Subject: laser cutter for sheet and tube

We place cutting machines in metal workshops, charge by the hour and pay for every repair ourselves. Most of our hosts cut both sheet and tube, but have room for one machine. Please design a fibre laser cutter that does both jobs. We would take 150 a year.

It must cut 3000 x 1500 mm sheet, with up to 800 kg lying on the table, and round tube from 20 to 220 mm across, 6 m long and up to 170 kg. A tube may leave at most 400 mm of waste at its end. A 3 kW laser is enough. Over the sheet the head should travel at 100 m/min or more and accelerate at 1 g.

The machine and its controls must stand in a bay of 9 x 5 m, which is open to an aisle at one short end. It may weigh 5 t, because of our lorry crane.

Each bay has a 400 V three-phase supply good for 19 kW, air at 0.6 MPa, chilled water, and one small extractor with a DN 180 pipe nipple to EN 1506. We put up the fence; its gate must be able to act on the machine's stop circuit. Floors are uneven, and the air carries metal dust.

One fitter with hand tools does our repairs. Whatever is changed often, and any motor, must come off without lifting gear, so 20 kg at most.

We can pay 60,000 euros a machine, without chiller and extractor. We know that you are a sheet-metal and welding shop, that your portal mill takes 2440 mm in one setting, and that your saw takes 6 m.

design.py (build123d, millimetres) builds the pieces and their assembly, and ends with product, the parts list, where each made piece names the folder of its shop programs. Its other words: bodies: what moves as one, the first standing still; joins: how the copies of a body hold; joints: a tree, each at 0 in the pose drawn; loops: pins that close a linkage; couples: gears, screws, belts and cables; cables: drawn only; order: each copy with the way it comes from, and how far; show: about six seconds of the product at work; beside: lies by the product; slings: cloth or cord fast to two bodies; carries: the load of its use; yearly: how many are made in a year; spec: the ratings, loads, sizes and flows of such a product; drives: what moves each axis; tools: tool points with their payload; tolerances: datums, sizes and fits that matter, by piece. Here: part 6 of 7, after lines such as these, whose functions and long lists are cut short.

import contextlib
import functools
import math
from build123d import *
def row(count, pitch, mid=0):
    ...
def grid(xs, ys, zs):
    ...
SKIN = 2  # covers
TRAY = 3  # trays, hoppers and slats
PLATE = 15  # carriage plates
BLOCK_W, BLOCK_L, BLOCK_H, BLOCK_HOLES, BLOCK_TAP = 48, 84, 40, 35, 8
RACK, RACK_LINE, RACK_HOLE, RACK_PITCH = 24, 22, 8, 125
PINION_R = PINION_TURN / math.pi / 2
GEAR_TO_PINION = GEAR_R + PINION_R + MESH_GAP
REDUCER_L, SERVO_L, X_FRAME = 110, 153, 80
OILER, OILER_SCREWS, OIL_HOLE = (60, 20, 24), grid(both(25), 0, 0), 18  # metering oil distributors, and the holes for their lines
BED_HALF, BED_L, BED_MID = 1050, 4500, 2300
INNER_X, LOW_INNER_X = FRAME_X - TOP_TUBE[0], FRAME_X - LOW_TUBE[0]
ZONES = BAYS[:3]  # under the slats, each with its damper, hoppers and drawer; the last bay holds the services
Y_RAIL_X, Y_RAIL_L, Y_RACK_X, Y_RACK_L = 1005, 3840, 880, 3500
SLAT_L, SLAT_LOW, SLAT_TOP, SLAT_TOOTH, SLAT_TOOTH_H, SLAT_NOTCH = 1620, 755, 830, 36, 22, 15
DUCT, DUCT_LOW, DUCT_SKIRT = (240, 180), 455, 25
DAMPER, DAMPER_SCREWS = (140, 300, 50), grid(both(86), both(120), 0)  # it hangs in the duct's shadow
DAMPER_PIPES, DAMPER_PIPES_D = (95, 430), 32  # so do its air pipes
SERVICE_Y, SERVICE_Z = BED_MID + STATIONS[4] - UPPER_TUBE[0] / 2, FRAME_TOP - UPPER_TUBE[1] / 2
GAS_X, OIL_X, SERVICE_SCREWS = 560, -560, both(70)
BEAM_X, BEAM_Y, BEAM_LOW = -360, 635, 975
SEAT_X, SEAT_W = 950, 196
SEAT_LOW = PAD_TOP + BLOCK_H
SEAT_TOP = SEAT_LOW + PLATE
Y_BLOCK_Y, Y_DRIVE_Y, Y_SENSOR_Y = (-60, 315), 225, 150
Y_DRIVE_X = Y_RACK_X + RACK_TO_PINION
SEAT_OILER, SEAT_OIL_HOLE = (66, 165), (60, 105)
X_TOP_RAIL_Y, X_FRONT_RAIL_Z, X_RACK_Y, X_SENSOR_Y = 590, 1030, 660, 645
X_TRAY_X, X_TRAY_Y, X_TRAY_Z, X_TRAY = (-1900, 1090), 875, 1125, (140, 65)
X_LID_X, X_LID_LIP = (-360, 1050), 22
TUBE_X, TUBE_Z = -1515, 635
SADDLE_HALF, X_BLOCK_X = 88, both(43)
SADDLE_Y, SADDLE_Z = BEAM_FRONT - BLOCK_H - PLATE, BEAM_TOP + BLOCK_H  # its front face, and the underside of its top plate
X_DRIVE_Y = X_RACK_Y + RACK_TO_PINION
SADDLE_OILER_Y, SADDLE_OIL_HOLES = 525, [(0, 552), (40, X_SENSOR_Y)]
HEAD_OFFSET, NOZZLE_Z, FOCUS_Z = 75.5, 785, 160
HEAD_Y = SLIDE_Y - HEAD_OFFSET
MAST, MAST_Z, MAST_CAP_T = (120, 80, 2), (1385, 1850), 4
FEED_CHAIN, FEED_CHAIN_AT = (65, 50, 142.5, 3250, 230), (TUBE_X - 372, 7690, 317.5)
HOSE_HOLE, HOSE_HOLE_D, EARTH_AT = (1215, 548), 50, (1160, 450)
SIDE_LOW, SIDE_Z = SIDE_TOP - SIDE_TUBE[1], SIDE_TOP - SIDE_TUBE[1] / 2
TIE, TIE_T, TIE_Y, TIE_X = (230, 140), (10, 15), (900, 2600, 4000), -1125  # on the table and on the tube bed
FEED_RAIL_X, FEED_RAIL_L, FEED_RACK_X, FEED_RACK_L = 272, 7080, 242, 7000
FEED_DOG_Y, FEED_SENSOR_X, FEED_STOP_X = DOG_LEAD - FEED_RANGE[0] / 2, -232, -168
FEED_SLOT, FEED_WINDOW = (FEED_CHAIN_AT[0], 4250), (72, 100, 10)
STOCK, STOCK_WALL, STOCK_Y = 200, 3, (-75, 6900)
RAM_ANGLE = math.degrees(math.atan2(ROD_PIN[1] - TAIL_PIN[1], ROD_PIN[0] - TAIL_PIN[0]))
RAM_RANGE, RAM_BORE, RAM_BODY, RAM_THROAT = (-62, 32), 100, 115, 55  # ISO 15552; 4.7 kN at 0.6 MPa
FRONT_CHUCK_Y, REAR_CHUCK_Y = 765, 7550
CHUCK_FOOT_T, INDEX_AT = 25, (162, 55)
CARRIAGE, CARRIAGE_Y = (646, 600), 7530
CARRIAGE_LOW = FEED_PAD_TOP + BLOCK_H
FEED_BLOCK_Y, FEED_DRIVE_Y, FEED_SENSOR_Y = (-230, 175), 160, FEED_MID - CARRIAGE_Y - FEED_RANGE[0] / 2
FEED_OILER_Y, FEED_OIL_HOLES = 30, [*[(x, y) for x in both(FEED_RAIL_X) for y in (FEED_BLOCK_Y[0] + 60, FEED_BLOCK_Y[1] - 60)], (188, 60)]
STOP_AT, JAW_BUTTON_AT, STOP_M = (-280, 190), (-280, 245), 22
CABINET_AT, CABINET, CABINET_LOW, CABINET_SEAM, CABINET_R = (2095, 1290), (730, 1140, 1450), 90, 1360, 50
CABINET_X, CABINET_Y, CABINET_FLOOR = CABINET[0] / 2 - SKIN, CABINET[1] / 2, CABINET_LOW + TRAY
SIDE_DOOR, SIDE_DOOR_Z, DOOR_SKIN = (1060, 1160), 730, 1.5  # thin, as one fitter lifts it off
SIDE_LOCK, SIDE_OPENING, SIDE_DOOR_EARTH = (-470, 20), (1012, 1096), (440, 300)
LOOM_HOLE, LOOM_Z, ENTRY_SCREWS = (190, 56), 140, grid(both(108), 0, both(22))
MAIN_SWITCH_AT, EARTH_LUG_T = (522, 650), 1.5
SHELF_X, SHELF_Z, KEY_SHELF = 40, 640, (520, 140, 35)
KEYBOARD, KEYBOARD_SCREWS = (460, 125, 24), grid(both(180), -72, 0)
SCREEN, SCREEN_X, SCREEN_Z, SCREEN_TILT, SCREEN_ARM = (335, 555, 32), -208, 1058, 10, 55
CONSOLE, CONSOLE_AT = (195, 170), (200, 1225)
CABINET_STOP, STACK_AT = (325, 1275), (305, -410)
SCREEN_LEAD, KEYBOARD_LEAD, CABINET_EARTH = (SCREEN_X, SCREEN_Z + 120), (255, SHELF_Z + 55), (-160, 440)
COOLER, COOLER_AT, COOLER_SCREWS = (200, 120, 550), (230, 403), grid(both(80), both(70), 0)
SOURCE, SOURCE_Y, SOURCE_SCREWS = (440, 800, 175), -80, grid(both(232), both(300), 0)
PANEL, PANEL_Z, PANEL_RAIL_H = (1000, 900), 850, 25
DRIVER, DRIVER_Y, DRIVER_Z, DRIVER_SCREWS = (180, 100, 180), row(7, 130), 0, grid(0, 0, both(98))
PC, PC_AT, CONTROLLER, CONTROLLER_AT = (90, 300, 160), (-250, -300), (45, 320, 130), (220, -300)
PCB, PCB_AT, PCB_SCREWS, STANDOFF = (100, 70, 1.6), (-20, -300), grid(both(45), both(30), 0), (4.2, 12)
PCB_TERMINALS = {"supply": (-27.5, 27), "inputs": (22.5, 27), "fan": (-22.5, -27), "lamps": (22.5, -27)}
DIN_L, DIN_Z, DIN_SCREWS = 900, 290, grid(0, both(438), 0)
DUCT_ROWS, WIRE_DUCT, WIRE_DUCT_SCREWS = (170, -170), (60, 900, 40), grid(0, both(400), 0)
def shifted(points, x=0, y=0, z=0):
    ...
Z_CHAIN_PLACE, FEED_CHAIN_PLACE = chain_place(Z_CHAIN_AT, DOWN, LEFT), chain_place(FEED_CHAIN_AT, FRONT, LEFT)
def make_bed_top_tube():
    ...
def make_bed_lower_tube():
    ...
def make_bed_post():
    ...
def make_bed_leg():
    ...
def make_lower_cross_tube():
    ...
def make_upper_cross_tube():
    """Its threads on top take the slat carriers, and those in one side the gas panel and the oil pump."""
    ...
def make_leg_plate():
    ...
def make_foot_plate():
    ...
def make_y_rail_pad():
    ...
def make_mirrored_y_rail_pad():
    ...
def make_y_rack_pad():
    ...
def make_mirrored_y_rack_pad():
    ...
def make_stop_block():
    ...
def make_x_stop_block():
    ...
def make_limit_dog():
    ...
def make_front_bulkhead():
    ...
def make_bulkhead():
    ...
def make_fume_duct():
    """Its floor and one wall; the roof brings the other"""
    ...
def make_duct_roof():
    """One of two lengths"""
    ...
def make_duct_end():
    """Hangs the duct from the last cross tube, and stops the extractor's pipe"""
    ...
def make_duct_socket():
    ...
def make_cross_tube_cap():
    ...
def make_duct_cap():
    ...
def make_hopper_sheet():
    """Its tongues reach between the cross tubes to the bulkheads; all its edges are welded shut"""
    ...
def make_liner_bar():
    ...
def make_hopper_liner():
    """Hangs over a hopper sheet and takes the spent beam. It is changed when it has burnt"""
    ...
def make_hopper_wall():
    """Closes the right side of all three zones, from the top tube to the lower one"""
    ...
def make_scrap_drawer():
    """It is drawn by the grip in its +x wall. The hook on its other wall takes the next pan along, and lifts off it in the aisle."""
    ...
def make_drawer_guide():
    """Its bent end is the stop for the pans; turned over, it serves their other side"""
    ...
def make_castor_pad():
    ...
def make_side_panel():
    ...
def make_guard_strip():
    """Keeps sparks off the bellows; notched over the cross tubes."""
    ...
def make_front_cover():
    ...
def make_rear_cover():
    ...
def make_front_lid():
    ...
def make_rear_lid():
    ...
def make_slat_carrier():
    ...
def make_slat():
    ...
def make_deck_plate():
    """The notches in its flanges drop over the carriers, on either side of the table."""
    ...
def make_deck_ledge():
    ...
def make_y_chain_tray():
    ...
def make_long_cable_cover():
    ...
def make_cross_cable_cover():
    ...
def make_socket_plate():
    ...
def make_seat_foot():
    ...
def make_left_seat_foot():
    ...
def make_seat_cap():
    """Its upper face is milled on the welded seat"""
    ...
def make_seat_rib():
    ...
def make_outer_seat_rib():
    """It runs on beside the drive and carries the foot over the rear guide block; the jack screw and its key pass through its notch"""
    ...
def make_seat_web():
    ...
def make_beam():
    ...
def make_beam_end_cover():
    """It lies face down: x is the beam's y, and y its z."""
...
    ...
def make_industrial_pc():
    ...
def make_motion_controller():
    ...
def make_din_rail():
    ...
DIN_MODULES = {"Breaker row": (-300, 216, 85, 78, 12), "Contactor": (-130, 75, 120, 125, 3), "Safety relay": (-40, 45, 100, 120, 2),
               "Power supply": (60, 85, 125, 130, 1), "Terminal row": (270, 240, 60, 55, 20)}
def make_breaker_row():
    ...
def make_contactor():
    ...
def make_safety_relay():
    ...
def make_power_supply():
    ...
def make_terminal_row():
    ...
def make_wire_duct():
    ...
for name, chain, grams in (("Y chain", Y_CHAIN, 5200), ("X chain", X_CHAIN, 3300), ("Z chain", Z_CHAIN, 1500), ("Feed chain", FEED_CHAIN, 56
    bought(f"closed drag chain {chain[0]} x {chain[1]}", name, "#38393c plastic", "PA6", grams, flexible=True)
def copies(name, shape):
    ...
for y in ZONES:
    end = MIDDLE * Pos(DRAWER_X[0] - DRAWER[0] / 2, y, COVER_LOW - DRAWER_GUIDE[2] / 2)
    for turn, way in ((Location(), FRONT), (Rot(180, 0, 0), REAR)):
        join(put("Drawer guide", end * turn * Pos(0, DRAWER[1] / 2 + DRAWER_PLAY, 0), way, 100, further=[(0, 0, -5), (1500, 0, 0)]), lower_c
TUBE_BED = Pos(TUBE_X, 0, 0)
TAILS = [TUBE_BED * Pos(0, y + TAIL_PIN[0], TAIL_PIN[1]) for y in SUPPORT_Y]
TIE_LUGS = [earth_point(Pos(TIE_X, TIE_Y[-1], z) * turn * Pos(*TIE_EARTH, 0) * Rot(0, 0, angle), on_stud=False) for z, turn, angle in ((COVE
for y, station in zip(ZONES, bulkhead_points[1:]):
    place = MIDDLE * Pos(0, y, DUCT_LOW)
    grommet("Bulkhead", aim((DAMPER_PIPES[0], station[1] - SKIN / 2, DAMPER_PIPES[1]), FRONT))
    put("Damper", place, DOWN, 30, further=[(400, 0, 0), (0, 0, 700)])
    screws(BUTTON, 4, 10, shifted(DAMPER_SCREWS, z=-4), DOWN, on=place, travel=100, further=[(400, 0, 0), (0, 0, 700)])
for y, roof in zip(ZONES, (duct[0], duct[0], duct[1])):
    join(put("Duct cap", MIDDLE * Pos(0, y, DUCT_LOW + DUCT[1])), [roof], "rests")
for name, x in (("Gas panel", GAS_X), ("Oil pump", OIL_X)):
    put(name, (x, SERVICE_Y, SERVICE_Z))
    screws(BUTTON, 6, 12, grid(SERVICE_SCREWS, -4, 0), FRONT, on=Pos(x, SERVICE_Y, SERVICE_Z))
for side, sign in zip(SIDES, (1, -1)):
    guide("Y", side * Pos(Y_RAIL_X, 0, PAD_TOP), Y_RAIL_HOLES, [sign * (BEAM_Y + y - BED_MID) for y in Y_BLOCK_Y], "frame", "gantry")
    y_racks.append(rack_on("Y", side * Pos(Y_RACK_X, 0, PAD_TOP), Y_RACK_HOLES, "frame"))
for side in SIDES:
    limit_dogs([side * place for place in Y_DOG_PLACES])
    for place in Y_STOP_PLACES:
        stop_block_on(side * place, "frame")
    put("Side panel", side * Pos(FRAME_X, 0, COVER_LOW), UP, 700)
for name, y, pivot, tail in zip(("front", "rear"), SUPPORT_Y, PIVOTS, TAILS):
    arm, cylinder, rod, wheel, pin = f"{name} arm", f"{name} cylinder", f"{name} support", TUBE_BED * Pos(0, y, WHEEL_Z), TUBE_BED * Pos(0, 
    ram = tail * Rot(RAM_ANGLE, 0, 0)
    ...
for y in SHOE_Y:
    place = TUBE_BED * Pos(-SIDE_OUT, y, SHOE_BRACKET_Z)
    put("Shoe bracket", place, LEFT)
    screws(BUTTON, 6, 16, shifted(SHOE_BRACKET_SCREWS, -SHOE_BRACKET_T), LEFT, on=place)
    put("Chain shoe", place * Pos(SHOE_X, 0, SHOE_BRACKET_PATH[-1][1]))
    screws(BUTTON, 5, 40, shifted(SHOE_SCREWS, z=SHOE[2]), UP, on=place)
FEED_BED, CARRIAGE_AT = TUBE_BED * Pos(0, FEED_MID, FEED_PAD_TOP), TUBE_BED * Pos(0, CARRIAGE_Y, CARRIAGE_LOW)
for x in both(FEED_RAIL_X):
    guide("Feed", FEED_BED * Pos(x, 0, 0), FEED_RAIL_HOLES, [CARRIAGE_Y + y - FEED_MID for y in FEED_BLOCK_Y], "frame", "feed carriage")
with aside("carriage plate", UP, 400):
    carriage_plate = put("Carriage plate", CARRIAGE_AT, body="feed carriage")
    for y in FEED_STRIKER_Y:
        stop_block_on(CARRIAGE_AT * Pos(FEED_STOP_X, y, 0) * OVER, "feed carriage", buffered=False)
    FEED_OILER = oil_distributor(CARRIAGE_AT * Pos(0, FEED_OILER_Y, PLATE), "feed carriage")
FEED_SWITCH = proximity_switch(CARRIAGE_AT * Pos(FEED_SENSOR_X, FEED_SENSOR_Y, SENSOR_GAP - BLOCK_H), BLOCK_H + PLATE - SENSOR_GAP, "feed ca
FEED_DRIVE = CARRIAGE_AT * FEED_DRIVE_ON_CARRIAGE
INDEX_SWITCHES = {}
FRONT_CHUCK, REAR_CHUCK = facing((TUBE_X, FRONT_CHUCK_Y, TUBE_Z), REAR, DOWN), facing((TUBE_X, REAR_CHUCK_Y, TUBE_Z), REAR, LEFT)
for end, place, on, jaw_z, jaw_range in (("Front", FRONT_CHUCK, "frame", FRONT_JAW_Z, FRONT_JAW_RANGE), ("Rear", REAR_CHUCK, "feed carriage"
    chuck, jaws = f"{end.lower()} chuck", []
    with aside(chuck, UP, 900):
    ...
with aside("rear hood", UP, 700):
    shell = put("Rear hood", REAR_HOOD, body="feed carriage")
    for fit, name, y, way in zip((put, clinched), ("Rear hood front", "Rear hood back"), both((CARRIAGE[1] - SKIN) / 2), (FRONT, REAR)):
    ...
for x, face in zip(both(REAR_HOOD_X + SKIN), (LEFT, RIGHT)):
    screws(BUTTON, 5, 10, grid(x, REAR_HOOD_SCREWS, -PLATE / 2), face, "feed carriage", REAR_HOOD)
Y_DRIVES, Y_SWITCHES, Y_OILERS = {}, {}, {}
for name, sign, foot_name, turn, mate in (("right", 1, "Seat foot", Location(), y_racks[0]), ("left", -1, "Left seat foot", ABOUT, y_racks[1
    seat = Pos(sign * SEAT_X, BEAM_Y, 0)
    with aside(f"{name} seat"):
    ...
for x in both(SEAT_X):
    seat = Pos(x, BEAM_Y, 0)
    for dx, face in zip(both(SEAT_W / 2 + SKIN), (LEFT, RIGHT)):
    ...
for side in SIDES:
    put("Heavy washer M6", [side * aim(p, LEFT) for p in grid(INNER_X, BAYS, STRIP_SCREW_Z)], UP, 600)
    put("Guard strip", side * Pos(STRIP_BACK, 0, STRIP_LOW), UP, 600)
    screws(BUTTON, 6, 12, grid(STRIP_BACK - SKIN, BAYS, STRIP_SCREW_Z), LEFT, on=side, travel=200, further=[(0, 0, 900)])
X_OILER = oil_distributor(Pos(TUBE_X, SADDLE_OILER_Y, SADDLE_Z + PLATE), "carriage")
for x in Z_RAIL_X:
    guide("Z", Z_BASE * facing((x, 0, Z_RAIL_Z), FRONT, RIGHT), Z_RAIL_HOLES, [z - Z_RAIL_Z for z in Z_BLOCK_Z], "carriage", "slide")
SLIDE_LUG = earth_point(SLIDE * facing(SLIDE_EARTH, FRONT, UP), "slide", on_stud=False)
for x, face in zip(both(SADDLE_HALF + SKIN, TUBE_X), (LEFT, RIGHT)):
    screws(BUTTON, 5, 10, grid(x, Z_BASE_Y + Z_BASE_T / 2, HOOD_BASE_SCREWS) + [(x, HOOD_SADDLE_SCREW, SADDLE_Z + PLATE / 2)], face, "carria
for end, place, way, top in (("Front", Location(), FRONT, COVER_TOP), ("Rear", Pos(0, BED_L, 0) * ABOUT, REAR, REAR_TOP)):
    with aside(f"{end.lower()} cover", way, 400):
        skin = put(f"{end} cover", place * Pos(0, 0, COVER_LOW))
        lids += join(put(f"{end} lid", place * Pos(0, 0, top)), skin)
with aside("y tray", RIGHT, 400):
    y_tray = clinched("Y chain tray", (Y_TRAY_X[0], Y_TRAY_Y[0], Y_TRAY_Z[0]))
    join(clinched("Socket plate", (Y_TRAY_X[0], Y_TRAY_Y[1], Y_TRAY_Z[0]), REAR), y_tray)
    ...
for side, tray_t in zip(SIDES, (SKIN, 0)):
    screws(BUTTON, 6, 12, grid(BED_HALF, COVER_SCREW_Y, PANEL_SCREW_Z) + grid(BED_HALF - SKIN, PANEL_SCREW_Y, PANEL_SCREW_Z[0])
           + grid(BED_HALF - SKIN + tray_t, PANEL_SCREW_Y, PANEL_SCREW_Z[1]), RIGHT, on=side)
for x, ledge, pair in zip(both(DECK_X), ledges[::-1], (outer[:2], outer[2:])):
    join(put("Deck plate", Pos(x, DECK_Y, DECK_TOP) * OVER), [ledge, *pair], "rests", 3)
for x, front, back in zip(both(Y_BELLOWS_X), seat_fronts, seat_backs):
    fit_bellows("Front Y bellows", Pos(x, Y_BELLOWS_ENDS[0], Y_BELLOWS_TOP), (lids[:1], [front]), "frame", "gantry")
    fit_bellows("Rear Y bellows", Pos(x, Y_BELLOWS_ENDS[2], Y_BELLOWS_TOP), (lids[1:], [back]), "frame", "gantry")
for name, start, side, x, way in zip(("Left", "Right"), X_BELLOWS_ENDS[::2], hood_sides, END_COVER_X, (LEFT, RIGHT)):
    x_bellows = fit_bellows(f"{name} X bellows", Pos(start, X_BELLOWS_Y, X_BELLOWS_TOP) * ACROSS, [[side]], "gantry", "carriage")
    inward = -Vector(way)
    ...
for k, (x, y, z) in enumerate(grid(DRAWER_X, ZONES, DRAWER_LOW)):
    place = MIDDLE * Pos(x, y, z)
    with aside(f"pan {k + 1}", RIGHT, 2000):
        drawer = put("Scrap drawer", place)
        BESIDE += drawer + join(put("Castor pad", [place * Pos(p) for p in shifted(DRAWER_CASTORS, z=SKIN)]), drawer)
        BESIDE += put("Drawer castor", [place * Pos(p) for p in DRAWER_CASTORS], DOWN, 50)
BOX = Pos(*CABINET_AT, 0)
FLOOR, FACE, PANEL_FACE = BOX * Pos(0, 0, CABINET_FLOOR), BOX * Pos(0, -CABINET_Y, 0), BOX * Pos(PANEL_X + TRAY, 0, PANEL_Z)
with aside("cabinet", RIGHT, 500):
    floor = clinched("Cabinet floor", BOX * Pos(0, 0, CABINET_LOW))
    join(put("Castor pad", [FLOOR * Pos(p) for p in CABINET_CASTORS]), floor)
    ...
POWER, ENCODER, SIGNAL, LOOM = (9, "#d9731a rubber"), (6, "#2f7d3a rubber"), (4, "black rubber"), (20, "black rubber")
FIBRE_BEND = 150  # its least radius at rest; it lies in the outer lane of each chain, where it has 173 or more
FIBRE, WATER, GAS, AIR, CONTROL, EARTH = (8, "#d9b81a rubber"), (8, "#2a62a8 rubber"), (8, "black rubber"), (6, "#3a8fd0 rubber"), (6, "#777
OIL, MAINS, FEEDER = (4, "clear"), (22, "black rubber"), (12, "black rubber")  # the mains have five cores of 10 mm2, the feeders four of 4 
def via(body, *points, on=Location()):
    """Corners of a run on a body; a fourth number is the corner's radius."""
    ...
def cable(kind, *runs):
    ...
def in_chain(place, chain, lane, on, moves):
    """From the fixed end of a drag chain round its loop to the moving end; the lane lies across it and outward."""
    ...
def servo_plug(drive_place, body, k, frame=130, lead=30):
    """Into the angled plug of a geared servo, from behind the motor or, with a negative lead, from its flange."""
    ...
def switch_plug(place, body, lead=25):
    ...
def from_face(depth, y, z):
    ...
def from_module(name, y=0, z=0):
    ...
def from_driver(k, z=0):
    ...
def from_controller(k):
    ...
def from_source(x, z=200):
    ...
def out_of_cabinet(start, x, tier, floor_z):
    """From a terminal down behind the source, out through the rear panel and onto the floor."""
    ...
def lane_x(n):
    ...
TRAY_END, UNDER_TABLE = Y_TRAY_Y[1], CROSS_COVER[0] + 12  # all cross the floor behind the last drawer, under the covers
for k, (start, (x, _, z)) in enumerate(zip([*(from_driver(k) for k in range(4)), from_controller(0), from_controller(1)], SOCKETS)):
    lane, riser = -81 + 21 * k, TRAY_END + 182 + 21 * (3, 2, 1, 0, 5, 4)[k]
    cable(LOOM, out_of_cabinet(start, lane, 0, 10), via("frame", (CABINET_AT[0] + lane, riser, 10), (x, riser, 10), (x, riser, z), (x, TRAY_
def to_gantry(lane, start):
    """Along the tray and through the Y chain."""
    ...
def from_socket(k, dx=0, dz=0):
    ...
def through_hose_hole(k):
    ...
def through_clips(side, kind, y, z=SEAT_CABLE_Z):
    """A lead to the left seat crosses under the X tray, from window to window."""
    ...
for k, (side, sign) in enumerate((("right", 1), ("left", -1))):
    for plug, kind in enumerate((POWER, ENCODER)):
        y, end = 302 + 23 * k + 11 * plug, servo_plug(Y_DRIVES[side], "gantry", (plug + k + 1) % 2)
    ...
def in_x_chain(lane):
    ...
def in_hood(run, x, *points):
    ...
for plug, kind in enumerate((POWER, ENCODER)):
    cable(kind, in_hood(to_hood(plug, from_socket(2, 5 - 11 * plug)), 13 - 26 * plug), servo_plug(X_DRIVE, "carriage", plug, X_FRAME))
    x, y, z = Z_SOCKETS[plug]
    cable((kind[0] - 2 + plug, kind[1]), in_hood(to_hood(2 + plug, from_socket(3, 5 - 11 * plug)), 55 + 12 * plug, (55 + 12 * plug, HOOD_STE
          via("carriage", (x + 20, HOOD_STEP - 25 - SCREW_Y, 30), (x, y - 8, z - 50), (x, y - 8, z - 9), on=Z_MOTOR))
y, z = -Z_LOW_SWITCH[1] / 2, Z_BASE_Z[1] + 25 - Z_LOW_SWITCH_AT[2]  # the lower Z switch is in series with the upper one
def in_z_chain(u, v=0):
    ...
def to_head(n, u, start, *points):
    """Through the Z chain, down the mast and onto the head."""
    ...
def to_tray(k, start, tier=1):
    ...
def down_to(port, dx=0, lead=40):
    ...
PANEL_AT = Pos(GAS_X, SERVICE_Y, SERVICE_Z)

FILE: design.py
def from_panel(x, n, side):
    """From under the gas panel out to the side of the bed and down to the floor."""
    y, z, down = SERVICE_Y + 20 + 9 * n, DUCT_LOW - 30 - 9 * n, side * (INNER_X + 15)
    return (via("frame", (x, -30, -140), on=PANEL_AT)
            + via("frame", (GAS_X + x, SERVICE_Y - 30, SERVICE_Z - 185), (GAS_X + x, y + 30, SERVICE_Z - 185), (GAS_X + x, y + 30, z), (down, y + 30, z),
                  (down, SERVICE_Y - 60 - 10 * n, z), (down, SERVICE_Y - 60 - 10 * n, 5)))

# The fibre climbs from the Y chain to the X tray in two bends, and in the hood it turns down and round beside the X servo
run, across, arch = to_gantry((44, 13), to_tray(0, from_source(lane_x(0)))), in_x_chain((-36, 13)), in_z_chain(25, 13)
(x, _, z), (_, y, low), high = run[-1][1], across[0][1], across[-1][1].Z
climb, tray_z, side = math.radians(50), X_TRAY_Z + 50, FIBRE_BEND - SADDLE_HALF - SKIN
cable(FIBRE, run, via("gantry", (x, y, z), (x - (tray_z - z) / math.tan(climb), y, tray_z), (X_LID_X[1] - 300, y, tray_z), (0, y, low)), across,
      via("carriage", (side, y, high), (side, y, high - 2 * FIBRE_BEND), (side, y - 2 * FIBRE_BEND, high - 2 * FIBRE_BEND), (side, y - 2 * FIBRE_BEND, high - FIBRE_BEND + 55),
          (25, arch[0][1].Y, high - FIBRE_BEND + 160), on=TUBE_BED), arch[1:],
      via("slide", (25, arch[-1][1].Y, MAST_Z[1] - 150), (0, HEAD_Y, NOZZLE_Z + FIBRE_TOP + 40), (0, HEAD_Y, NOZZLE_Z + FIBRE_TOP), on=TUBE_BED))
for k, (port, dx) in enumerate(zip(WATER_PORTS, (16, 0))):
    cable(WATER, to_head(7 + k, -20 + 11 * k, to_tray(1 + k, from_source(lane_x(1 + k))), *down_to(port, dx)))
cable(GAS, to_head(9, 2, from_panel(-30, 0, 1) + via("frame", (HOSE_HOLE[0] + 15, SERVICE_Y - 60, 4)) + through_hose_hole(3), *down_to(GAS_PORT)))
cable(CONTROL, to_head(10, 14, from_socket(5), *down_to(HEAD_SOCKET)))
cable(EARTH, to_head(6, -32, to_tray(4, from_module("Terminal row", 40), 2)), via("slide", (20, 0, 40), (20, 0, 12), on=SLIDE_LUG))


# ---- the tube station is fed along the floor, under the table's last bay
def under_table(n, start, x, tier=1):
    place = n + 10 * (tier - 1)
    lane, y, z = CABINET_AT[0] + lane_x(n), UNDER_TABLE + 4.6 * place, 5 + 10 * (place % 2)
    return out_of_cabinet(start, lane_x(n), tier, 20 + 8 * tier) + via("frame", (lane, y, 29 + 8 * tier), (CABINET_AT[0] - 160, y, 29 + 8 * tier), (CABINET_AT[0] - 300, y, z), (x, y, z))


def to_tube_bed(n, start, x):
    return under_table(n, start, TUBE_X + x)


def air_to_tube_bed(n, x):
    run = from_panel(8 + 8 * n, n, -1)
    return run + via("frame", (TUBE_X + x, run[-1][1].Y, 5))


def feed_lane(n):
    return (-24 + 12 * (n // 2), 8 - 16 * (n % 2))


def feed_x(n):
    """Where a lead to the feed chain rises from the floor, under the side member."""
    return FEED_CHAIN_AT[0] - TUBE_X - feed_lane(n)[0] + 170


def to_rear_hood(n, start, *points):
    """Up through the tray's slot, through the feed chain and into the hood."""
    chain, y = in_chain(FEED_CHAIN_PLACE, FEED_CHAIN, feed_lane(n), "frame", "feed carriage"), FEED_SLOT[1] + 10 - 20 * (n % 2)
    (x, _, low), high = chain[0][1], chain[-1][1].Z
    side_y, z = REAR_WINDOW_AT[0] + 36 - 8 * n, PLATE + REAR_WINDOW_AT[1]
    return (start + via("frame", (TUBE_X + feed_x(n), y, 5), (TUBE_X + feed_x(n), y, SIDE_LOW - 35), (x, y, SIDE_LOW - 35), (x, y, low)) + chain + via("feed carriage", (x, CARRIAGE_Y - 120, high), (x, CARRIAGE_Y + side_y, CARRIAGE_LOW + z))
            + via("feed carriage", *([(points[0][0], side_y, z), (*points[0], z)] if points else []), *points[1:], on=CARRIAGE_AT))


for plug, kind in enumerate((POWER, ENCODER)):
    y = FEED_DRIVE_Y + 13 - 26 * plug
    cable(kind, to_rear_hood(plug, to_tube_bed(3 + plug, from_driver(4, 12 * plug), feed_x(plug)), (-262 + 12 * plug, y), (-90, y, PLATE + 55), (-90, y, 330)),
          servo_plug(FEED_DRIVE, "feed carriage", plug, lead=330 - 287))
    cable(kind, to_rear_hood(2 + plug, to_tube_bed(5 + plug, from_driver(5, 12 * plug), feed_x(2 + plug)), (-297, 200 + 20 * plug)),
          servo_plug(REAR_CHUCK * Pos(GEAR_TO_PINION, 0, 0), "feed carriage", 1 - plug, lead=-70 + 20 * plug))
    x = 13 - 26 * plug
    cable(kind, to_tube_bed(7 + plug, from_driver(6, 12 * plug), x), via("frame", (TUBE_X + x, FRONT_CHUCK_Y + 304, 5)), servo_plug(FRONT_CHUCK * Pos(GEAR_TO_PINION, 0, 0), "frame", plug))
cable(SIGNAL, to_rear_hood(4, to_tube_bed(9, from_controller(2), feed_x(4)), (-238, 85), (-120, 85, PLATE + 55), (-120, 85, 270)), switch_plug(INDEX_SWITCHES["Rear"], "feed carriage", 35))
cable(CONTROL, to_rear_hood(5, to_tube_bed(10, from_module("Safety relay", 10), feed_x(5)), (-228, STOP_AT[1] + 40), (-130, STOP_AT[1] + 40, PLATE + 55), (-130, STOP_AT[1], 370),
                            (*STOP_AT, 370), (*STOP_AT, PLATE + REAR_HOOD_H - 40)))
terminal = PLATE + REAR_HOOD_H - 40  # the jaw button takes two cores of the stop button's lead
cable(SIGNAL, via("feed carriage", (*JAW_BUTTON_AT, terminal), (*JAW_BUTTON_AT, terminal - 35), (*STOP_AT, terminal - 35), (*STOP_AT, terminal), on=CARRIAGE_AT))
cable(AIR, to_rear_hood(6, air_to_tube_bed(0, -130), (-218, 65), (-60, 65, PLATE + 55)),
      via("feed carriage", (60, REAR_AIR[1] + 35, 45), (0, REAR_AIR[1] + 35, REAR_AIR[2]), REAR_AIR, on=REAR_CHUCK))
cable(SIGNAL, to_rear_hood(7, to_tube_bed(-1, from_controller(-1), feed_x(7)), (-208, 55), (-50, 55, PLATE + 55)),
      via("feed carriage", (50, REAR_AIR[1] + 45, 35), (0, REAR_AIR[1] + 45, REAR_VALVES[2]), REAR_VALVES, on=REAR_CHUCK))
cable(SIGNAL, to_tube_bed(15, from_controller(7), -FRONT_VALVES[1]), via("frame", (TUBE_X - FRONT_VALVES[1], FRONT_CHUCK_Y + 5, 5)),
      via("frame", (*FRONT_VALVES[:2], 5), FRONT_VALVES, on=FRONT_CHUCK))
cable(SIGNAL, to_rear_hood(8, to_tube_bed(11, from_controller(3), feed_x(8))), via("feed carriage", (FEED_SENSOR_X, -223, PLATE + 40), on=CARRIAGE_AT), switch_plug(FEED_SWITCH, "feed carriage", 27))
cable(SIGNAL, to_tube_bed(12, from_controller(4), -120), via("frame", (-120, FRONT_CHUCK_Y + 65, 5), (-120, FRONT_CHUCK_Y + 65, TUBE_Z - INDEX_AT[0]), on=TUBE_BED),
      switch_plug(INDEX_SWITCHES["Front"], "frame", 35))
cable(AIR, air_to_tube_bed(1, -FRONT_AIR[1]), via("frame", (TUBE_X - FRONT_AIR[1], FRONT_CHUCK_Y + 5, 5)), via("frame", (*FRONT_AIR[:2], 5), FRONT_AIR, on=FRONT_CHUCK))
for k, (name, tail) in enumerate(zip(("front cylinder", "rear cylinder"), TAILS)):
    ram = tail * Rot(RAM_ANGLE, 0, 0)
    for n, (x, y, z) in enumerate(RAM_PORTS):
        out = 100 + 12 * n + 24 * k
        cable(AIR, air_to_tube_bed(2 + 2 * k + n, out), via("frame", (TUBE_X + out, tail.position.Y + y, 5)), via(name, (out, y, z), (x, y, z), on=ram))
    out, y = -80 - 10 * k, sum(RAM_BARREL) / 2
    cable(SIGNAL, to_tube_bed(13 + k, from_controller(5 + k), out), via("frame", (TUBE_X + out, tail.position.Y + y + 150 * k, 5)), via(name, (out, y, z), (-RAM_BODY / 2, y, z), on=ram))

# ---- gas panel, oil pump and dampers; gas, air, cooling water and mains come from the shop
run = from_panel(60, 1, 1)
cable(CONTROL, under_table(16, from_controller(9), run[-1][1].X), run[::-1])
for n, (kind, x) in enumerate(((GAS, -60), ((10, AIR[1]), 70)), 2):
    run = from_panel(x, n, 1)
    cable(kind, via("frame", *grid(INNER_X - 20 * n, (BED_L + 400, run[-1][1].Y), 5)), run[::-1])
z = SERVICE_Z - 260
cable(SIGNAL, via("frame", (15, -54, -100), (15, -130, -100), on=PANEL_AT),
      via("frame", (GAS_X - 200, SERVICE_Y - 130, z), (OIL_X + 200, SERVICE_Y - 130, z), (OIL_X + 110, SERVICE_Y - 60, SERVICE_Z - 40), (OIL_X + 55, SERVICE_Y - 60, SERVICE_Z - 40)))
for k, bay in enumerate(ZONES):  # in the zones the dampers' air runs in copper pipe
    x, y, z = DAMPER_PIPES[0] - 7 + 7 * k, BED_MID + bay + DAMPER[1] / 2 + 35, DAMPER_PIPES[1]
    cable((6, "copper"), via("frame", (22 + 16 * k, -54, -70), (22 + 16 * k, -100 - 8 * k, -70), on=PANEL_AT),
          via("frame", (DUCT[0] / 2 + 60, SERVICE_Y - 100 - 8 * k, z), (x, SERVICE_Y - 250, z), (x, y, z), (25, y, z)))


# ---- oil goes to a distributor on each carriage, and from there to every block and pinion, which takes it to its rack
def from_pump(k, side):
    out, z = 72 + 8 * k, SERVICE_Z - 52 + 15 * k
    return via("frame", (OIL_X + 55, SERVICE_Y - 30, z), (OIL_X + out, SERVICE_Y - 30, z)) + from_panel(OIL_X - GAS_X + out, 6 + k, side)


def oiler_port(place, body, x):
    return via(body, (x, 0, OILER[2]), (x, 0, OILER[2] + 20), on=place)


def oil_lines(oiler, body, on, ways):
    """Each way: a hole in the plate, and the corners from under it to the oiling point."""
    for x, ((hole_x, hole_y), *corners) in zip(row(len(ways), 6, 3), ways):
        port = oiler_port(oiler, body, x)
        cable(OIL, port, via(body, (hole_x, hole_y, PLATE + OILER[2] + 20), (hole_x, hole_y, corners[0][2]), *corners, on=on))


UNDER_PLATE, TEETH = -10, RACK - 4 - BLOCK_H
for k, (side, sign) in enumerate((("right", 1), ("left", -1))):
    down, up, port = from_pump(k, 1), through_hose_hole(5 + k), oiler_port(Y_OILERS[side], "gantry", -15)
    run = to_gantry((17 + 7 * k, -9), down + via("frame", (down[-1][1].X, up[0][1].Y, 4)) + up)
    (lane, _, top), window, x, z = run[-1][1], BEAM_Y + SEAT_WINDOW_AT[0] + 20 + 7 * k, sign * (SEAT_X + SEAT_OILER[0]), SEAT_CABLE_Z - 30
    cable(OIL, run, via("gantry", (lane, window, top), (lane, window, z)), through_clips(side, OIL, window, z),
          via("gantry", (x, window, z), (x, window, SEAT_TOP + 100)), port[::-1])
    (x, y), rail_x = SEAT_OIL_HOLE, sign * (Y_RAIL_X - SEAT_X)
    oil_lines(Y_OILERS[side], "gantry", Pos(sign * SEAT_X, BEAM_Y, SEAT_LOW),
              [[(sign * x, y - 4), (rail_x, Y_BLOCK_Y[0] + BLOCK_L / 2, UNDER_PLATE)], [(sign * (x + 3), y + 3), (rail_x, Y_BLOCK_Y[1] - BLOCK_L / 2, UNDER_PLATE)],
               [(sign * (x - 3), y + 3), (sign * 30, 190, UNDER_PLATE), (sign * (Y_DRIVE_X - SEAT_X + PINION_R), Y_DRIVE_Y, TEETH)]])
chain, x = in_x_chain((-37, -7)), SEAT_X + SEAT_OILER[0] - 8
y, z = BEAM_Y + SEAT_WINDOW_AT[0] - 20, SEAT_CABLE_Z - 30
cable(OIL, oiler_port(Y_OILERS["right"], "gantry", 16), via("gantry", (x, y, SEAT_TOP + 120), (x, y, z), (X_TRAY_X[1] + 25, y, z), (X_TRAY_X[1] + 25, *tuple(chain[0][1])[1:])),
      in_hood(chain, -75, (-75, 800, 1300), (-75, SADDLE_OILER_Y, 1300)), oiler_port(X_OILER, "carriage", -16)[::-1])
(_, y), (pinion_x, pinion_y) = SADDLE_OIL_HOLES
oil_lines(X_OILER, "carriage", Pos(TUBE_X, 0, SADDLE_Z),
          [*[[(4 * s, y + 3), (78 * s, y + 3, UNDER_PLATE), (78 * s, X_TOP_RAIL_Y - BLOCK_W / 2 + 1, UNDER_PLATE)] for s in (-1, 1)],
           *[[(4 * s, y - 3), (78 * s, SADDLE_Y + PLATE + 5, UNDER_PLATE), (78 * s, SADDLE_Y + PLATE + 5, X_FRONT_RAIL_Z + BLOCK_W / 2 - 1 - SADDLE_Z)] for s in (-1, 1)],
           [(pinion_x, pinion_y), (pinion_x, X_DRIVE_Y - 20, UNDER_PLATE), (PINION_R, X_DRIVE_Y, TEETH)]])
down = from_pump(2, -1)
cable(OIL, to_rear_hood(9, down + via("frame", (TUBE_X + feed_x(9), down[-1][1].Y, 5)), (-310, FEED_OILER_Y + 15)), oiler_port(FEED_OILER, "feed carriage", -16)[::-1])
for port, (x, y) in zip(row(len(FEED_OIL_HOLES), 6, 3), FEED_OIL_HOLES):
    end = (x, y + math.copysign(60 - BLOCK_L / 2, y), UNDER_PLATE) if abs(x) == FEED_RAIL_X else (x, FEED_DRIVE_Y - PINION_R, TEETH)
    lane = (x, FEED_OILER_Y + math.copysign(3, y), PLATE + OILER[2] + 5)
    cable(OIL, oiler_port(FEED_OILER, "feed carriage", port), via("feed carriage", lane, (x, y, lane[2]), (x, y, end[2]), end, on=CARRIAGE_AT))


# ---- mains, cooling water and earth
def from_shop(kind, x, y, *inside):
    """Along the floor behind the cabinet, and in through its cable entry."""
    low, z = kind[0] / 2, LOOM_Z - 15
    cable(kind, via("frame", (700, y, low), (x + 300, y, low), (x + 150, y, z), (x, y, z), *inside, on=BOX))


end = from_module("Terminal row")  # the supply's earth core lands on the earth terminals, with every earth wire of the machine
from_shop(MAINS, 46, CABINET_Y + 130, (46, 410, LOOM_Z - 15), (46, 410, end[2] - 160), (46, *end[1:]), end)
x, (y, z) = 45 - CABINET_X - SKIN, MAIN_SWITCH_AT
for k, end in enumerate((from_module("Terminal row", -25), from_module("Breaker row", -80))):
    cable((14, MAINS[1]), via("frame", (x, y, z), (x + 60 + 20 * k, y, z), (x + 60 + 20 * k, y, 1260), (-130 - 20 * k, y - 100, 1260), (-130 - 20 * k, end[1], 1260),
                              (-130 - 20 * k, *end[1:]), end, on=BOX))
CHILLED, (inlet, outlet) = (14, WATER[1]), shifted(COOLER_PORTS, *COOLER_AT, CABINET_FLOOR)  # through the source, and back by the cabinet's cooler
from_shop(CHILLED, 65, CABINET_Y + 100, from_source(65, LOOM_Z - 15))
cable(CHILLED, via("frame", from_source(75, inlet[2]), (75, *inlet[1:]), inlet, on=BOX))
from_shop(CHILLED, 80, CABINET_Y + 75, (80, outlet[1] + 50, LOOM_Z - 15), (80, *outlet[1:]), outlet)
cable(EARTH, under_table(17, from_module("Terminal row", 100), EARTH_AT[0]), via("frame", (20, 0, 60 - TRAY), (20, 0, 12), on=SOCKET_LUG))
for k, lug in enumerate(TIE_LUGS):
    (x, y, z), lane, beside = (lug * Pos(20, 0, 12)).position, TIE_X + 20 - 10 * k, TIE_Y[-1] - TIE[1] / 2 - 30
    cable(EARTH, under_table(8 + k, from_module("Terminal row", 52 + 12 * k), lane, 2), via("frame", (lane, beside, 5), (lane, beside, z + 20), (x, y, z + 20), (x, y, z)))


# ---- inside the cabinet
def in_duct(kind, duct, depth, start, end):
    """From one unit to another through a wiring duct; start and end are (slot, z) on the panel."""
    (y0, z0), (y1, z1) = [(row(14, 65)[slot], z) for slot, z in (start, end)]
    cable(kind, via("frame", (depth, y0, z0), (depth, y0, DUCT_ROWS[duct]), (depth, y1, DUCT_ROWS[duct]), (depth, y1, z1), on=PANEL_FACE))


def under(name, slot):
    return slot, DIN_Z - DIN_MODULES[name][2] / 2


def across_cabinet(kind, start, x, *points):
    """Out from its terminal to that plane, level along it, and then up or down."""
    (_, y0, z0), (_, y1, z1) = start, points[0]
    corner = [(x, y1, z0)] if min(abs(y1 - y0), abs(z1 - z0)) > 7 * kind[0] else []
    cable(kind, via("frame", start, (x, y0, z0), *corner, *points, on=BOX))


in_duct(FEEDER, 0, 20, under("Breaker row", 2), under("Contactor", 4))
in_duct((6, MAINS[1]), 0, 32, under("Breaker row", 3), under("Power supply", 7))
in_duct(SIGNAL, 0, 38, under("Terminal row", 9), under("Safety relay", 6))
in_duct(SIGNAL, 0, 44, under("Safety relay", 6), under("Contactor", 5))
in_duct(CONTROL, 0, 24, under("Power supply", 8), under("Terminal row", 9))
in_duct(EARTH, 0, 32, under("Terminal row", 9), under("Power supply", 8))
in_duct(EARTH, 0, 40, under("Terminal row", 11), (12, DRIVER[2] / 2))
in_duct(FEEDER, 0, 20, under("Contactor", 5), (8, DRIVER[2] / 2))
in_duct(SIGNAL, 0, 54, under("Safety relay", 6), (8, DRIVER[2] / 2))
for k in range(len(DRIVER_Y) - 1):  # feeder, with its earth core, and the safe-torque-off lead loop from driver to driver
    for kind, depth in ((FEEDER, 34 + 13 * (k % 2)), (SIGNAL, 57)):
        in_duct(kind, 0, depth, (2 * k, DRIVER[2] / 2), (2 * k + 2, DRIVER[2] / 2))
for k in range(len(DRIVER_Y)):
    in_duct(SIGNAL, 1, 20 + 8 * (k % 3), (2 * k, -DRIVER[2] / 2), (2 * k + 2, -DRIVER[2] / 2) if k < 6 else (11, CONTROLLER_AT[1] + CONTROLLER[2] / 2))
in_duct(SIGNAL, 1, 42, (3, PC_AT[1] + PC[2] / 2), (9, CONTROLLER_AT[1] + CONTROLLER[2] / 2))
SOURCE_TOP, PC_Z = CABINET_FLOOR + SOURCE[2], PANEL_Z + PC_AT[1]
for kind, start, x in ((FEEDER, from_module("Breaker row", 60), 110), (SIGNAL, from_module("Safety relay", -10, 12), 125), (CONTROL, from_controller(10), 140),
                       (EARTH, from_module("Terminal row", 25), 155)):
    across_cabinet(kind, start, x, (x, start[1] - 90, SOURCE_TOP))
end = from_controller(8)
across_cabinet(SIGNAL, from_module("Safety relay", 10, 12), -100, (-100, *end[1:]), end)
for k, end in enumerate((from_face(PC[0], PC_AT[0] + 120, PC_Z), from_controller(11))):
    start = from_module("Terminal row", -100 + 15 * k)
    across_cabinet(SIGNAL, start, -110, (-110, end[1], end[2]), end)
ON_PCB = {name: from_face(STANDOFF[1] - TRAY + PCB[2], PCB_AT[0] + x, PANEL_Z + PCB_AT[1] + y) for name, (x, y) in PCB_TERMINALS.items()}
for start, end, x in ((from_module("Terminal row", -60), ON_PCB["supply"], -102), (from_face(CONTROLLER[0], CONTROLLER_AT[0] - 145, PC_Z), ON_PCB["inputs"], -240)):
    across_cabinet(SIGNAL, start, x, (x, *end[1:]), end)
x = COOLER_AT[0] - COOLER[0] / 2 + 15
across_cabinet(SIGNAL, ON_PCB["fan"], x, (x, COOLER_AT[1] - COOLER[1] / 2, ON_PCB["fan"][2]))
across_cabinet(SIGNAL, ON_PCB["lamps"], STACK_AT[0], (*STACK_AT, CABINET[2] - 14))
start = from_module("Terminal row", 80)
cable(EARTH, via("frame", start, (-120, *start[1:]), (-120, CABINET_EARTH[1] + 40, start[2]), (-120, CABINET_EARTH[1] + 40, 600), on=BOX), via("frame", (20, 0, 300), (20, 0, 12), on=CABINET_LUG))
start, z = from_module("Terminal row", 112), SIDE_DOOR_Z + SIDE_DOOR_EARTH[1]  # the door's earth hangs in a loop
cable(EARTH, via("frame", start, (200, *start[1:]), (200, 470, z - 220, 40), (290, 470, z - 220, 40), on=BOX), via("door", (20, 0, 50), (20, 0, 12), on=DOOR_LUG))
start = from_module("Safety relay", -10, -12)
across_cabinet(CONTROL, start, CABINET_STOP[0], (CABINET_STOP[0], -400, CABINET_STOP[1]), (CABINET_STOP[0], 40 - CABINET_Y, CABINET_STOP[1]))
start = from_face(CONTROLLER[0], CONTROLLER_AT[0] - 145, PC_Z + 40)
across_cabinet(CONTROL, start, CONSOLE_AT[0], (CONSOLE_AT[0], -400, CONSOLE_AT[1]), (CONSOLE_AT[0], 55 - CABINET_Y, CONSOLE_AT[1]))
start, (x, z) = from_face(PC[0], PC_AT[0] - 100, PC_Z + 30), SCREEN_LEAD
across_cabinet(CONTROL, start, -110, (-110, -480, z), (x, -480, z), (x, -CABINET_Y - SCREEN_ARM + (z - SCREEN_Z) * math.tan(math.radians(SCREEN_TILT)), z))
start, (x, z) = from_face(PC[0], PC_AT[0] - 100, PC_Z - 30), KEYBOARD_LEAD
across_cabinet(SIGNAL, start, x, (x, -480, z), (x, -CABINET_Y - 30, z), (x, -CABINET_Y - 30, SHELF_Z + TRAY + KEYBOARD[2] - 8))

TUBE_CUT, SHEET_CUT, OVER_TABLE = TUBE_Z + STOCK / 2 + 2 - NOZZLE_Z, SLAT_TOP + 4 - NOZZLE_Z, 120
SHOW = [{"move": {"feed": -250, "z": TUBE_CUT, "focus": -6}, "seconds": 0.7},
        {"move": {"front chuck": 360, "rear chuck": 360}, "seconds": 1.3, "steady": True},
        {"move": {"z": OVER_TABLE, "feed": -900, "focus": 6}, "seconds": 0.9},
        {"move": {"x": 1100}, "seconds": 0.7},
        {"move": {"y": 1300, "z": SHEET_CUT}, "seconds": 0.8},
        {"move": {"x": 2000}, "seconds": 0.6, "steady": True},
        {"move": {"y": 2100}, "seconds": 0.5, "steady": True},
        {"move": {"x": 1100}, "seconds": 0.6, "steady": True},
        {"move": {"y": 1300}, "seconds": 0.5, "steady": True}]

if __name__ == "__main__":
    assembly = Compound(children=[
        *copies("Bed top tube", make_bed_top_tube()),  # Bed top tube
        *copies("Bed lower tube", make_bed_lower_tube()),  # Bed lower tube
        *copies("Bed post", make_bed_post()),  # Bed post
        *copies("Bed leg", make_bed_leg()),  # Bed leg
        *copies("Lower cross tube", make_lower_cross_tube()),  # Lower cross tube
        *copies("Upper cross tube", make_upper_cross_tube()),  # Upper cross tube
        *copies("Leg plate", make_leg_plate()),  # Leg plate
        *copies("Foot plate", make_foot_plate()),  # Foot plate
        *copies("Castor pad", make_castor_pad()),  # Castor pad
        *copies("Front bulkhead", make_front_bulkhead()),  # Front bulkhead
        *copies("Bulkhead", make_bulkhead()),  # Bulkhead
        *copies("Hopper sheet", make_hopper_sheet()),  # Hopper sheet
        *copies("Liner bar", make_liner_bar()),  # Liner bar
        *copies("Hopper wall", make_hopper_wall()),  # Hopper wall
        *copies("Duct end", make_duct_end()),  # Duct end
        *copies("Duct socket", make_duct_socket()),  # Duct socket
        *copies("Drawer guide", make_drawer_guide()),  # Drawer guide
        *copies("Table tie", make_table_tie()),  # Table tie
        *copies("Tube bed tie", make_tube_bed_tie()),  # Tube bed tie
        *copies("Foot beam", make_foot_beam()),  # Foot beam
        *copies("Cross member", make_cross_member()),  # Cross member
        *copies("Pillow shelf", make_pillow_shelf()),  # Pillow shelf

        *copies("Cylinder lug", make_cylinder_lug()),  # Cylinder lug
        *copies("Setting bar", make_setting_bar()),  # Setting bar
        *copies("Chuck stand", make_chuck_stand()),  # Chuck stand
        *copies("Y rail pad", make_y_rail_pad()),  # Y rail pad
        *copies("Mirrored Y rail pad", make_mirrored_y_rail_pad()),  # Mirrored Y rail pad
        *copies("Y rack pad", make_y_rack_pad()),  # Y rack pad
        *copies("Mirrored Y rack pad", make_mirrored_y_rack_pad()),  # Mirrored Y rack pad
        *copies("Front feed rail pad", make_front_feed_rail_pad()),  # Front feed rail pad
        *copies("Feed rail pad", make_feed_rail_pad()),  # Feed rail pad
        *copies("Rear feed rail pad", make_rear_feed_rail_pad()),  # Rear feed rail pad
        *copies("Front feed rack pad", make_front_feed_rack_pad()),  # Front feed rack pad
        *copies("Feed rack pad", make_feed_rack_pad()),  # Feed rack pad
        *copies("Rear feed rack pad", make_rear_feed_rack_pad()),  # Rear feed rack pad
        *copies("Stop shelf", make_stop_shelf()),  # Stop shelf
        *copies("Carriage plate", make_carriage_plate()),  # Carriage plate
        *copies("Support arm", make_support_arm()),  # Support arm
        *copies("Support crank", make_support_crank()),  # Support crank
        *copies("Pivot shaft", make_pivot_shaft()),  # Pivot shaft
        *copies("Fume duct", make_fume_duct()),  # Fume duct
        *copies("Duct roof", make_duct_roof()),  # Duct roof
        *copies("Scrap drawer", make_scrap_drawer()),  # Scrap drawer
        *copies("Offcut tray", make_offcut_tray()),  # Offcut tray
        *copies("Slat", make_slat()),  # Slat
        *copies("Slat carrier", make_slat_carrier()),  # Slat carrier
        *copies("Deck ledge", make_deck_ledge()),  # Deck ledge
        *copies("Cross tube cap", make_cross_tube_cap()),  # Cross tube cap
        *copies("Duct cap", make_duct_cap()),  # Duct cap
        *copies("Hopper liner", make_hopper_liner()),  # Hopper liner
        *copies("Jack block", make_jack_block()),  # Jack block
        *copies("Stop block", make_stop_block()),  # Stop block
        *copies("X stop block", make_x_stop_block()),  # X stop block
        *copies("Limit dog", make_limit_dog()),  # Limit dog
        *copies("Chuck shim", make_chuck_shim()),  # Chuck shim
        *copies("Side member", make_side_member()),  # Side member
        *copies("Shoe side member", make_shoe_side_member()),  # Shoe side member
        *copies("Window side member", make_window_side_member()),  # Window side member
        *copies("Tube bed end", make_tube_bed_end()),  # Tube bed end
        *copies("Feed chain tray", make_feed_chain_tray()),  # Feed chain tray
        *copies("Seat foot", make_seat_foot()),  # Seat foot
        *copies("Left seat foot", make_left_seat_foot()),  # Left seat foot
        *copies("Seat cap", make_seat_cap()),  # Seat cap
        *copies("Seat rib", make_seat_rib()),  # Seat rib
        *copies("Outer seat rib", make_outer_seat_rib()),  # Outer seat rib
        *copies("Seat web", make_seat_web()),  # Seat web
        *copies("Socket plate", make_socket_plate()),  # Socket plate
        *copies("Y chain bracket", make_y_chain_bracket()),  # Y chain bracket
        *copies("X tray bracket", make_x_tray_bracket()),  # X tray bracket
        *copies("Shoe bracket", make_shoe_bracket()),  # Shoe bracket
        *copies("Cable mast", make_cable_mast()),  # Cable mast
        *copies("Mast cap", make_mast_cap()),  # Mast cap
        *copies("Cabinet floor", make_cabinet_floor()),  # Cabinet floor
        *copies("Keyboard shelf", make_keyboard_shelf()),  # Keyboard shelf
        *copies("Screen arm", make_screen_arm()),  # Screen arm
        *copies("Screen bar", make_screen_bar()),  # Screen bar
        *copies("Hood tab", make_hood_tab()),  # Hood tab
        *copies("Side panel", make_side_panel()),  # Side panel
        *copies("Y chain tray", make_y_chain_tray()),  # Y chain tray
        *copies("X chain tray", make_x_chain_tray()),  # X chain tray
        *copies("X tray lid", make_x_tray_lid()),  # X tray lid
        *copies("Long cable cover", make_long_cable_cover()),  # Long cable cover
        *copies("Cross cable cover", make_cross_cable_cover()),  # Cross cable cover
        *copies("Front lid", make_front_lid()),  # Front lid
        *copies("Deck plate", make_deck_plate()),  # Deck plate
        *copies("Front trough", make_front_trough()),  # Front trough
        *copies("Long trough", make_long_trough()),  # Long trough
        *copies("Guard strip", make_guard_strip()),  # Guard strip
        *copies("Front cover", make_front_cover()),  # Front cover
        *copies("Rear cover", make_rear_cover()),  # Rear cover
        *copies("Rear lid", make_rear_lid()),  # Rear lid
        *copies("Beam end cover", make_beam_end_cover()),  # Beam end cover
        *copies("Beam end wall", make_beam_end_wall()),  # Beam end wall
        *copies("Seat side", make_seat_side()),  # Seat side
        *copies("Seat front", make_seat_front()),  # Seat front
        *copies("Seat back", make_seat_back()),  # Seat back
        *copies("Hood right side", make_hood_right_side()),  # Hood right side
        *copies("Hood left side", make_hood_left_side()),  # Hood left side
        *copies("Hood front", make_hood_front()),  # Hood front
        *copies("Hood back", make_hood_back()),  # Hood back
        *copies("Rear hood", make_rear_hood()),  # Rear hood
        *copies("Rear hood front", make_rear_hood_front()),  # Rear hood front
        *copies("Rear hood back", make_rear_hood_back()),  # Rear hood back
        *copies("Rear hood door", make_rear_hood_door()),  # Rear hood door
        *copies("Cabinet left side", make_cabinet_left_side()),  # Cabinet left side
        *copies("Cabinet right side", make_cabinet_right_side()),  # Cabinet right side
        *copies("Cabinet door", make_cabinet_door()),  # Cabinet door
        *copies("Cabinet front", make_cabinet_front()),  # Cabinet front
        *copies("Cabinet back", make_cabinet_back()),  # Cabinet back
        *copies("Cabinet leaf", make_cabinet_leaf()),  # Cabinet leaf
        *copies("Cabinet roof", make_cabinet_roof()),  # Cabinet roof
        *copies("Roof cheek", make_roof_cheek()),  # Roof cheek
        *copies("Seam strip", make_seam_strip()),  # Seam strip
        *copies("Front door", make_front_door()),  # Front door
        *copies("Bay door", make_bay_door()),  # Bay door
        *copies("Panel rail", make_panel_rail()),  # Panel rail
        *copies("Door rib", make_door_rib()),  # Door rib
        *copies("Mounting panel", make_mounting_panel()),  # Mounting panel
        *copies("Beam", make_beam()),  # Beam
        *copies("Motor plate", make_motor_plate()),  # Motor plate
        *copies("Saddle top", make_saddle_top()),  # Saddle top
        *copies("Saddle front", make_saddle_front()),  # Saddle front
        *copies("Z base", make_z_base()),  # Z base
        *copies("Z motor plate", make_z_motor_plate()),  # Z motor plate
        *copies("Nut bracket", make_nut_bracket()),  # Nut bracket
        *copies("Slide riser", make_slide_riser()),  # Slide riser
        *copies("Z slide", make_z_slide()),  # Z slide
        *copies("Wheel axle", make_wheel_axle()),  # Wheel axle
        *copies("Wheel half", make_wheel_half()),  # Wheel half
        *copies("Chain shoe", make_chain_shoe()),  # Chain shoe
        *copies("Signal board", make_signal_board()),  # Signal board
        *copies("Bay window", make_bay_window()),  # Bay window
        *copies("Tube bed front", make_tube_bed_end()),  # Tube bed front
        *copies("Levelling foot", make_levelling_foot()),  # Levelling foot
        *copies("Drawer castor", make_drawer_castor()),  # Drawer castor
        *copies("Cabinet castor", make_cabinet_castor()),  # Cabinet castor
        *copies("Z buffer", make_z_buffer()),  # Z buffer
        *copies("Buffer", make_buffer()),  # Buffer
        *copies("X buffer", make_x_buffer()),  # X buffer
        *copies("Proximity switch", make_proximity_switch()),  # Proximity switch
        *copies("Flat switch", make_flat_switch()),  # Flat switch
        *copies("Oil distributor", make_oil_distributor()),  # Oil distributor
        *copies("Y rail", make_y_rail()),  # Y rail
        *copies("Y block", make_guide_block()),  # Y block
        *copies("X rail", make_x_rail()),  # X rail
        *copies("X block", make_guide_block()),  # X block
        *copies("Feed rail", make_feed_rail()),  # Feed rail
        *copies("Feed block", make_guide_block()),  # Feed block
        *copies("Z rail", make_z_rail()),  # Z rail
        *copies("Z block", make_z_block()),  # Z block
        *copies("Y rack", make_y_rack()),  # Y rack
        *copies("Y pinion", make_pinion()),  # Y pinion
        *copies("X rack", make_x_rack()),  # X rack
        *copies("X pinion", make_pinion()),  # X pinion
        *copies("Feed rack", make_feed_rack()),  # Feed rack
        *copies("Feed pinion", make_pinion()),  # Feed pinion
        *copies("Main reducer", make_reducer()),  # Main reducer
        *copies("Main reducer output", make_reducer_output()),  # Main reducer output
        *copies("Main servo", make_servo()),  # Main servo
        *copies("Main rotor", make_rotor()),  # Main rotor
        *copies("Feed reducer", make_reducer()),  # Feed reducer
        *copies("Feed reducer output", make_reducer_output()),  # Feed reducer output
        *copies("Feed servo", make_servo()),  # Feed servo
        *copies("Feed rotor", make_rotor()),  # Feed rotor
        *copies("X reducer", make_reducer(X_FRAME)),  # X reducer
        *copies("X reducer output", make_reducer_output()),  # X reducer output
        *copies("X servo", make_servo(X_FRAME)),  # X servo
        *copies("X rotor", make_rotor(X_FRAME)),  # X rotor
        *copies("End washer", make_end_washer()),  # End washer
        *copies("Z servo", make_z_servo()),  # Z servo
        *copies("Z rotor", make_z_rotor()),  # Z rotor
        *copies("Coupling", make_coupling()),  # Coupling
        *copies("Ball screw", make_ball_screw()),  # Ball screw
        *copies("Ball nut", make_ball_nut()),  # Ball nut
        *copies("Fixed bearing", make_fixed_bearing()),  # Fixed bearing
        *copies("Fixed bearing rings", make_fixed_bearing_rings()),  # Fixed bearing rings
        *copies("Bearing nut", make_bearing_nut()),  # Bearing nut
        *copies("Floating bearing", make_floating_bearing()),  # Floating bearing
        *copies("Cutting head", make_cutting_head()),  # Cutting head
        *copies("Head drawer", make_head_drawer()),  # Head drawer
        *copies("Ceramic ring", make_ceramic_ring()),  # Ceramic ring
        *copies("Nozzle", make_nozzle()),  # Nozzle
        *copies("Optic", make_optic()),  # Optic
        *copies("Focus lens", make_focus_lens()),  # Focus lens
        *copies("Fibre plug", make_fibre_plug()),  # Fibre plug
        *copies("Front chuck housing", make_front_chuck_housing()),  # Front chuck housing
        *copies("Front chuck", make_front_chuck()),  # Front chuck
        *copies("Front jaw", make_front_jaw()),  # Front jaw
        *copies("Front chuck pinion", make_pinion()),  # Front chuck pinion
        *copies("Rear chuck housing", make_rear_chuck_housing()),  # Rear chuck housing
        *copies("Rear chuck", make_rear_chuck()),  # Rear chuck
        *copies("Rear jaw", make_rear_jaw()),  # Rear jaw
        *copies("Rear chuck pinion", make_pinion()),  # Rear chuck pinion
        *copies("Tube stock", make_tube_stock()),  # Tube stock
        *copies("Pillow block", make_pillow_block()),  # Pillow block
        *copies("Pillow insert", make_pillow_insert()),  # Pillow insert
        *copies("Air cylinder", make_air_cylinder()),  # Air cylinder
        *copies("Piston rod", make_piston_rod()),  # Piston rod
        *copies("Shoulder screw", make_shoulder_screw()),  # Shoulder screw
        *copies("Front Y bellows", make_front_y_bellows()),  # Front Y bellows
        *copies("Rear Y bellows", make_rear_y_bellows()),  # Rear Y bellows
        *copies("Left X bellows", make_left_x_bellows()),  # Left X bellows
        *copies("Right X bellows", make_right_x_bellows()),  # Right X bellows
        *copies("Y chain", make_y_chain()),  # Y chain
        *copies("X chain", make_x_chain()),  # X chain
        *copies("Z chain", make_z_chain()),  # Z chain
        *copies("Feed chain", make_feed_chain()),  # Feed chain
        *copies("Damper", make_damper()),  # Damper
        *copies("Gas panel", make_gas_panel()),  # Gas panel
        *copies("Oil pump", make_oil_pump()),  # Oil pump
        *copies("Stop button", make_stop_button()),  # Stop button
        *copies("Jaw button", make_jaw_button()),  # Jaw button
        *copies("Main switch", make_main_switch()),  # Main switch
        *copies("Cable gland", make_cable_gland()),  # Cable gland
        *copies("Bay lock", make_bay_lock()),  # Bay lock
        *copies("Door lock", make_door_lock()),  # Door lock
        *copies("Door handle", make_door_handle()),  # Door handle
        *copies("Door cam", make_door_cam()),  # Door cam
        *copies("Hinge pin", make_hinge_pin()),  # Hinge pin
        *copies("Hinge socket", make_hinge_socket()),  # Hinge socket
        *copies("Hose grommet", make_hose_grommet()),  # Hose grommet
        *copies("Bulkhead grommet", make_bulkhead_grommet()),  # Bulkhead grommet
        *copies("Seat grommet", make_seat_grommet()),  # Seat grommet
        *copies("Tray grommet", make_tray_grommet()),  # Tray grommet
        *copies("Hood grommet", make_hood_grommet()),  # Hood grommet
        *copies("Door gasket", make_door_gasket()),  # Door gasket
        *copies("Leaf gasket", make_leaf_gasket()),  # Leaf gasket
        *copies("Front gasket", make_front_gasket()),  # Front gasket
        *copies("Bay gasket", make_bay_gasket()),  # Bay gasket
        *copies("Cable entry", make_cable_entry()),  # Cable entry
        *copies("Cable clip", make_p_clip()),  # Cable clip
        *copies("Earth lug", make_earth_lug()),  # Earth lug
        *copies("Lock ring", make_lock_ring()),  # Lock ring
        *copies("Loom socket", make_loom_socket()),  # Loom socket
        *copies("Socket ring", make_socket_ring()),  # Socket ring
        *copies("Stack light", make_stack_light()),  # Stack light
        *copies("Green lamp", make_lamp()),  # Green lamp
        *copies("Yellow lamp", make_lamp()),  # Yellow lamp
        *copies("Red lamp", make_lamp()),  # Red lamp
        *copies("Screen", make_screen()),  # Screen
        *copies("Keyboard", make_keyboard()),  # Keyboard
        *copies("Height controller", make_height_controller()),  # Height controller
        *copies("Controller display", make_controller_display()),  # Controller display
        *copies("Cabinet cooler", make_cabinet_cooler()),  # Cabinet cooler
        *copies("Laser source", make_laser_source()),  # Laser source
        *copies("Servo driver", make_servo_driver()),  # Servo driver
        *copies("Industrial PC", make_industrial_pc()),  # Industrial PC
        *copies("Motion controller", make_motion_controller()),  # Motion controller
        *copies("DIN rail", make_din_rail()),  # DIN rail
        *copies("Wire duct", make_wire_duct()),  # Wire duct
        *copies("Breaker row", make_breaker_row()),  # Breaker row
        *copies("Contactor", make_contactor()),  # Contactor
        *copies("Safety relay", make_safety_relay()),  # Safety relay
        *copies("Power supply", make_power_supply()),  # Power supply
        *copies("Terminal row", make_terminal_row()),  # Terminal row
        *copies("Button screw M3x6", make_button_screw(3, 6)),  # Button screw M3x6
        *copies("Button screw M4x8", make_button_screw(4, 8)),  # Button screw M4x8
        *copies("Button screw M4x10", make_button_screw(4, 10)),  # Button screw M4x10
        *copies("Button screw M4x16", make_button_screw(4, 16)),  # Button screw M4x16
        *copies("Button screw M5x6", make_button_screw(5, 6)),  # Button screw M5x6
        *copies("Button screw M5x8", make_button_screw(5, 8)),  # Button screw M5x8
        *copies("Button screw M5x10", make_button_screw(5, 10)),  # Button screw M5x10
        *copies("Button screw M5x12", make_button_screw(5, 12)),  # Button screw M5x12
        *copies("Button screw M5x16", make_button_screw(5, 16)),  # Button screw M5x16
        *copies("Button screw M5x40", make_button_screw(5, 40)),  # Button screw M5x40
        *copies("Button screw M6x10", make_button_screw(6, 10)),  # Button screw M6x10
        *copies("Button screw M6x12", make_button_screw(6, 12)),  # Button screw M6x12
        *copies("Button screw M6x16", make_button_screw(6, 16)),  # Button screw M6x16
        *copies("Cap screw M4x12", make_cap_screw(4, 12)),  # Cap screw M4x12
        *copies("Cap screw M4x20", make_cap_screw(4, 20)),  # Cap screw M4x20
        *copies("Cap screw M4x25", make_cap_screw(4, 25)),  # Cap screw M4x25
        *copies("Cap screw M4x50", make_cap_screw(4, 50)),  # Cap screw M4x50
        *copies("Cap screw M5x16", make_cap_screw(5, 16)),  # Cap screw M5x16
        *copies("Cap screw M5x20", make_cap_screw(5, 20)),  # Cap screw M5x20
        *copies("Cap screw M6x16", make_cap_screw(6, 16)),  # Cap screw M6x16
        *copies("Cap screw M6x22", make_cap_screw(6, 22)),  # Cap screw M6x22
        *copies("Cap screw M6x25", make_cap_screw(6, 25)),  # Cap screw M6x25
        *copies("Cap screw M6x30", make_cap_screw(6, 30)),  # Cap screw M6x30
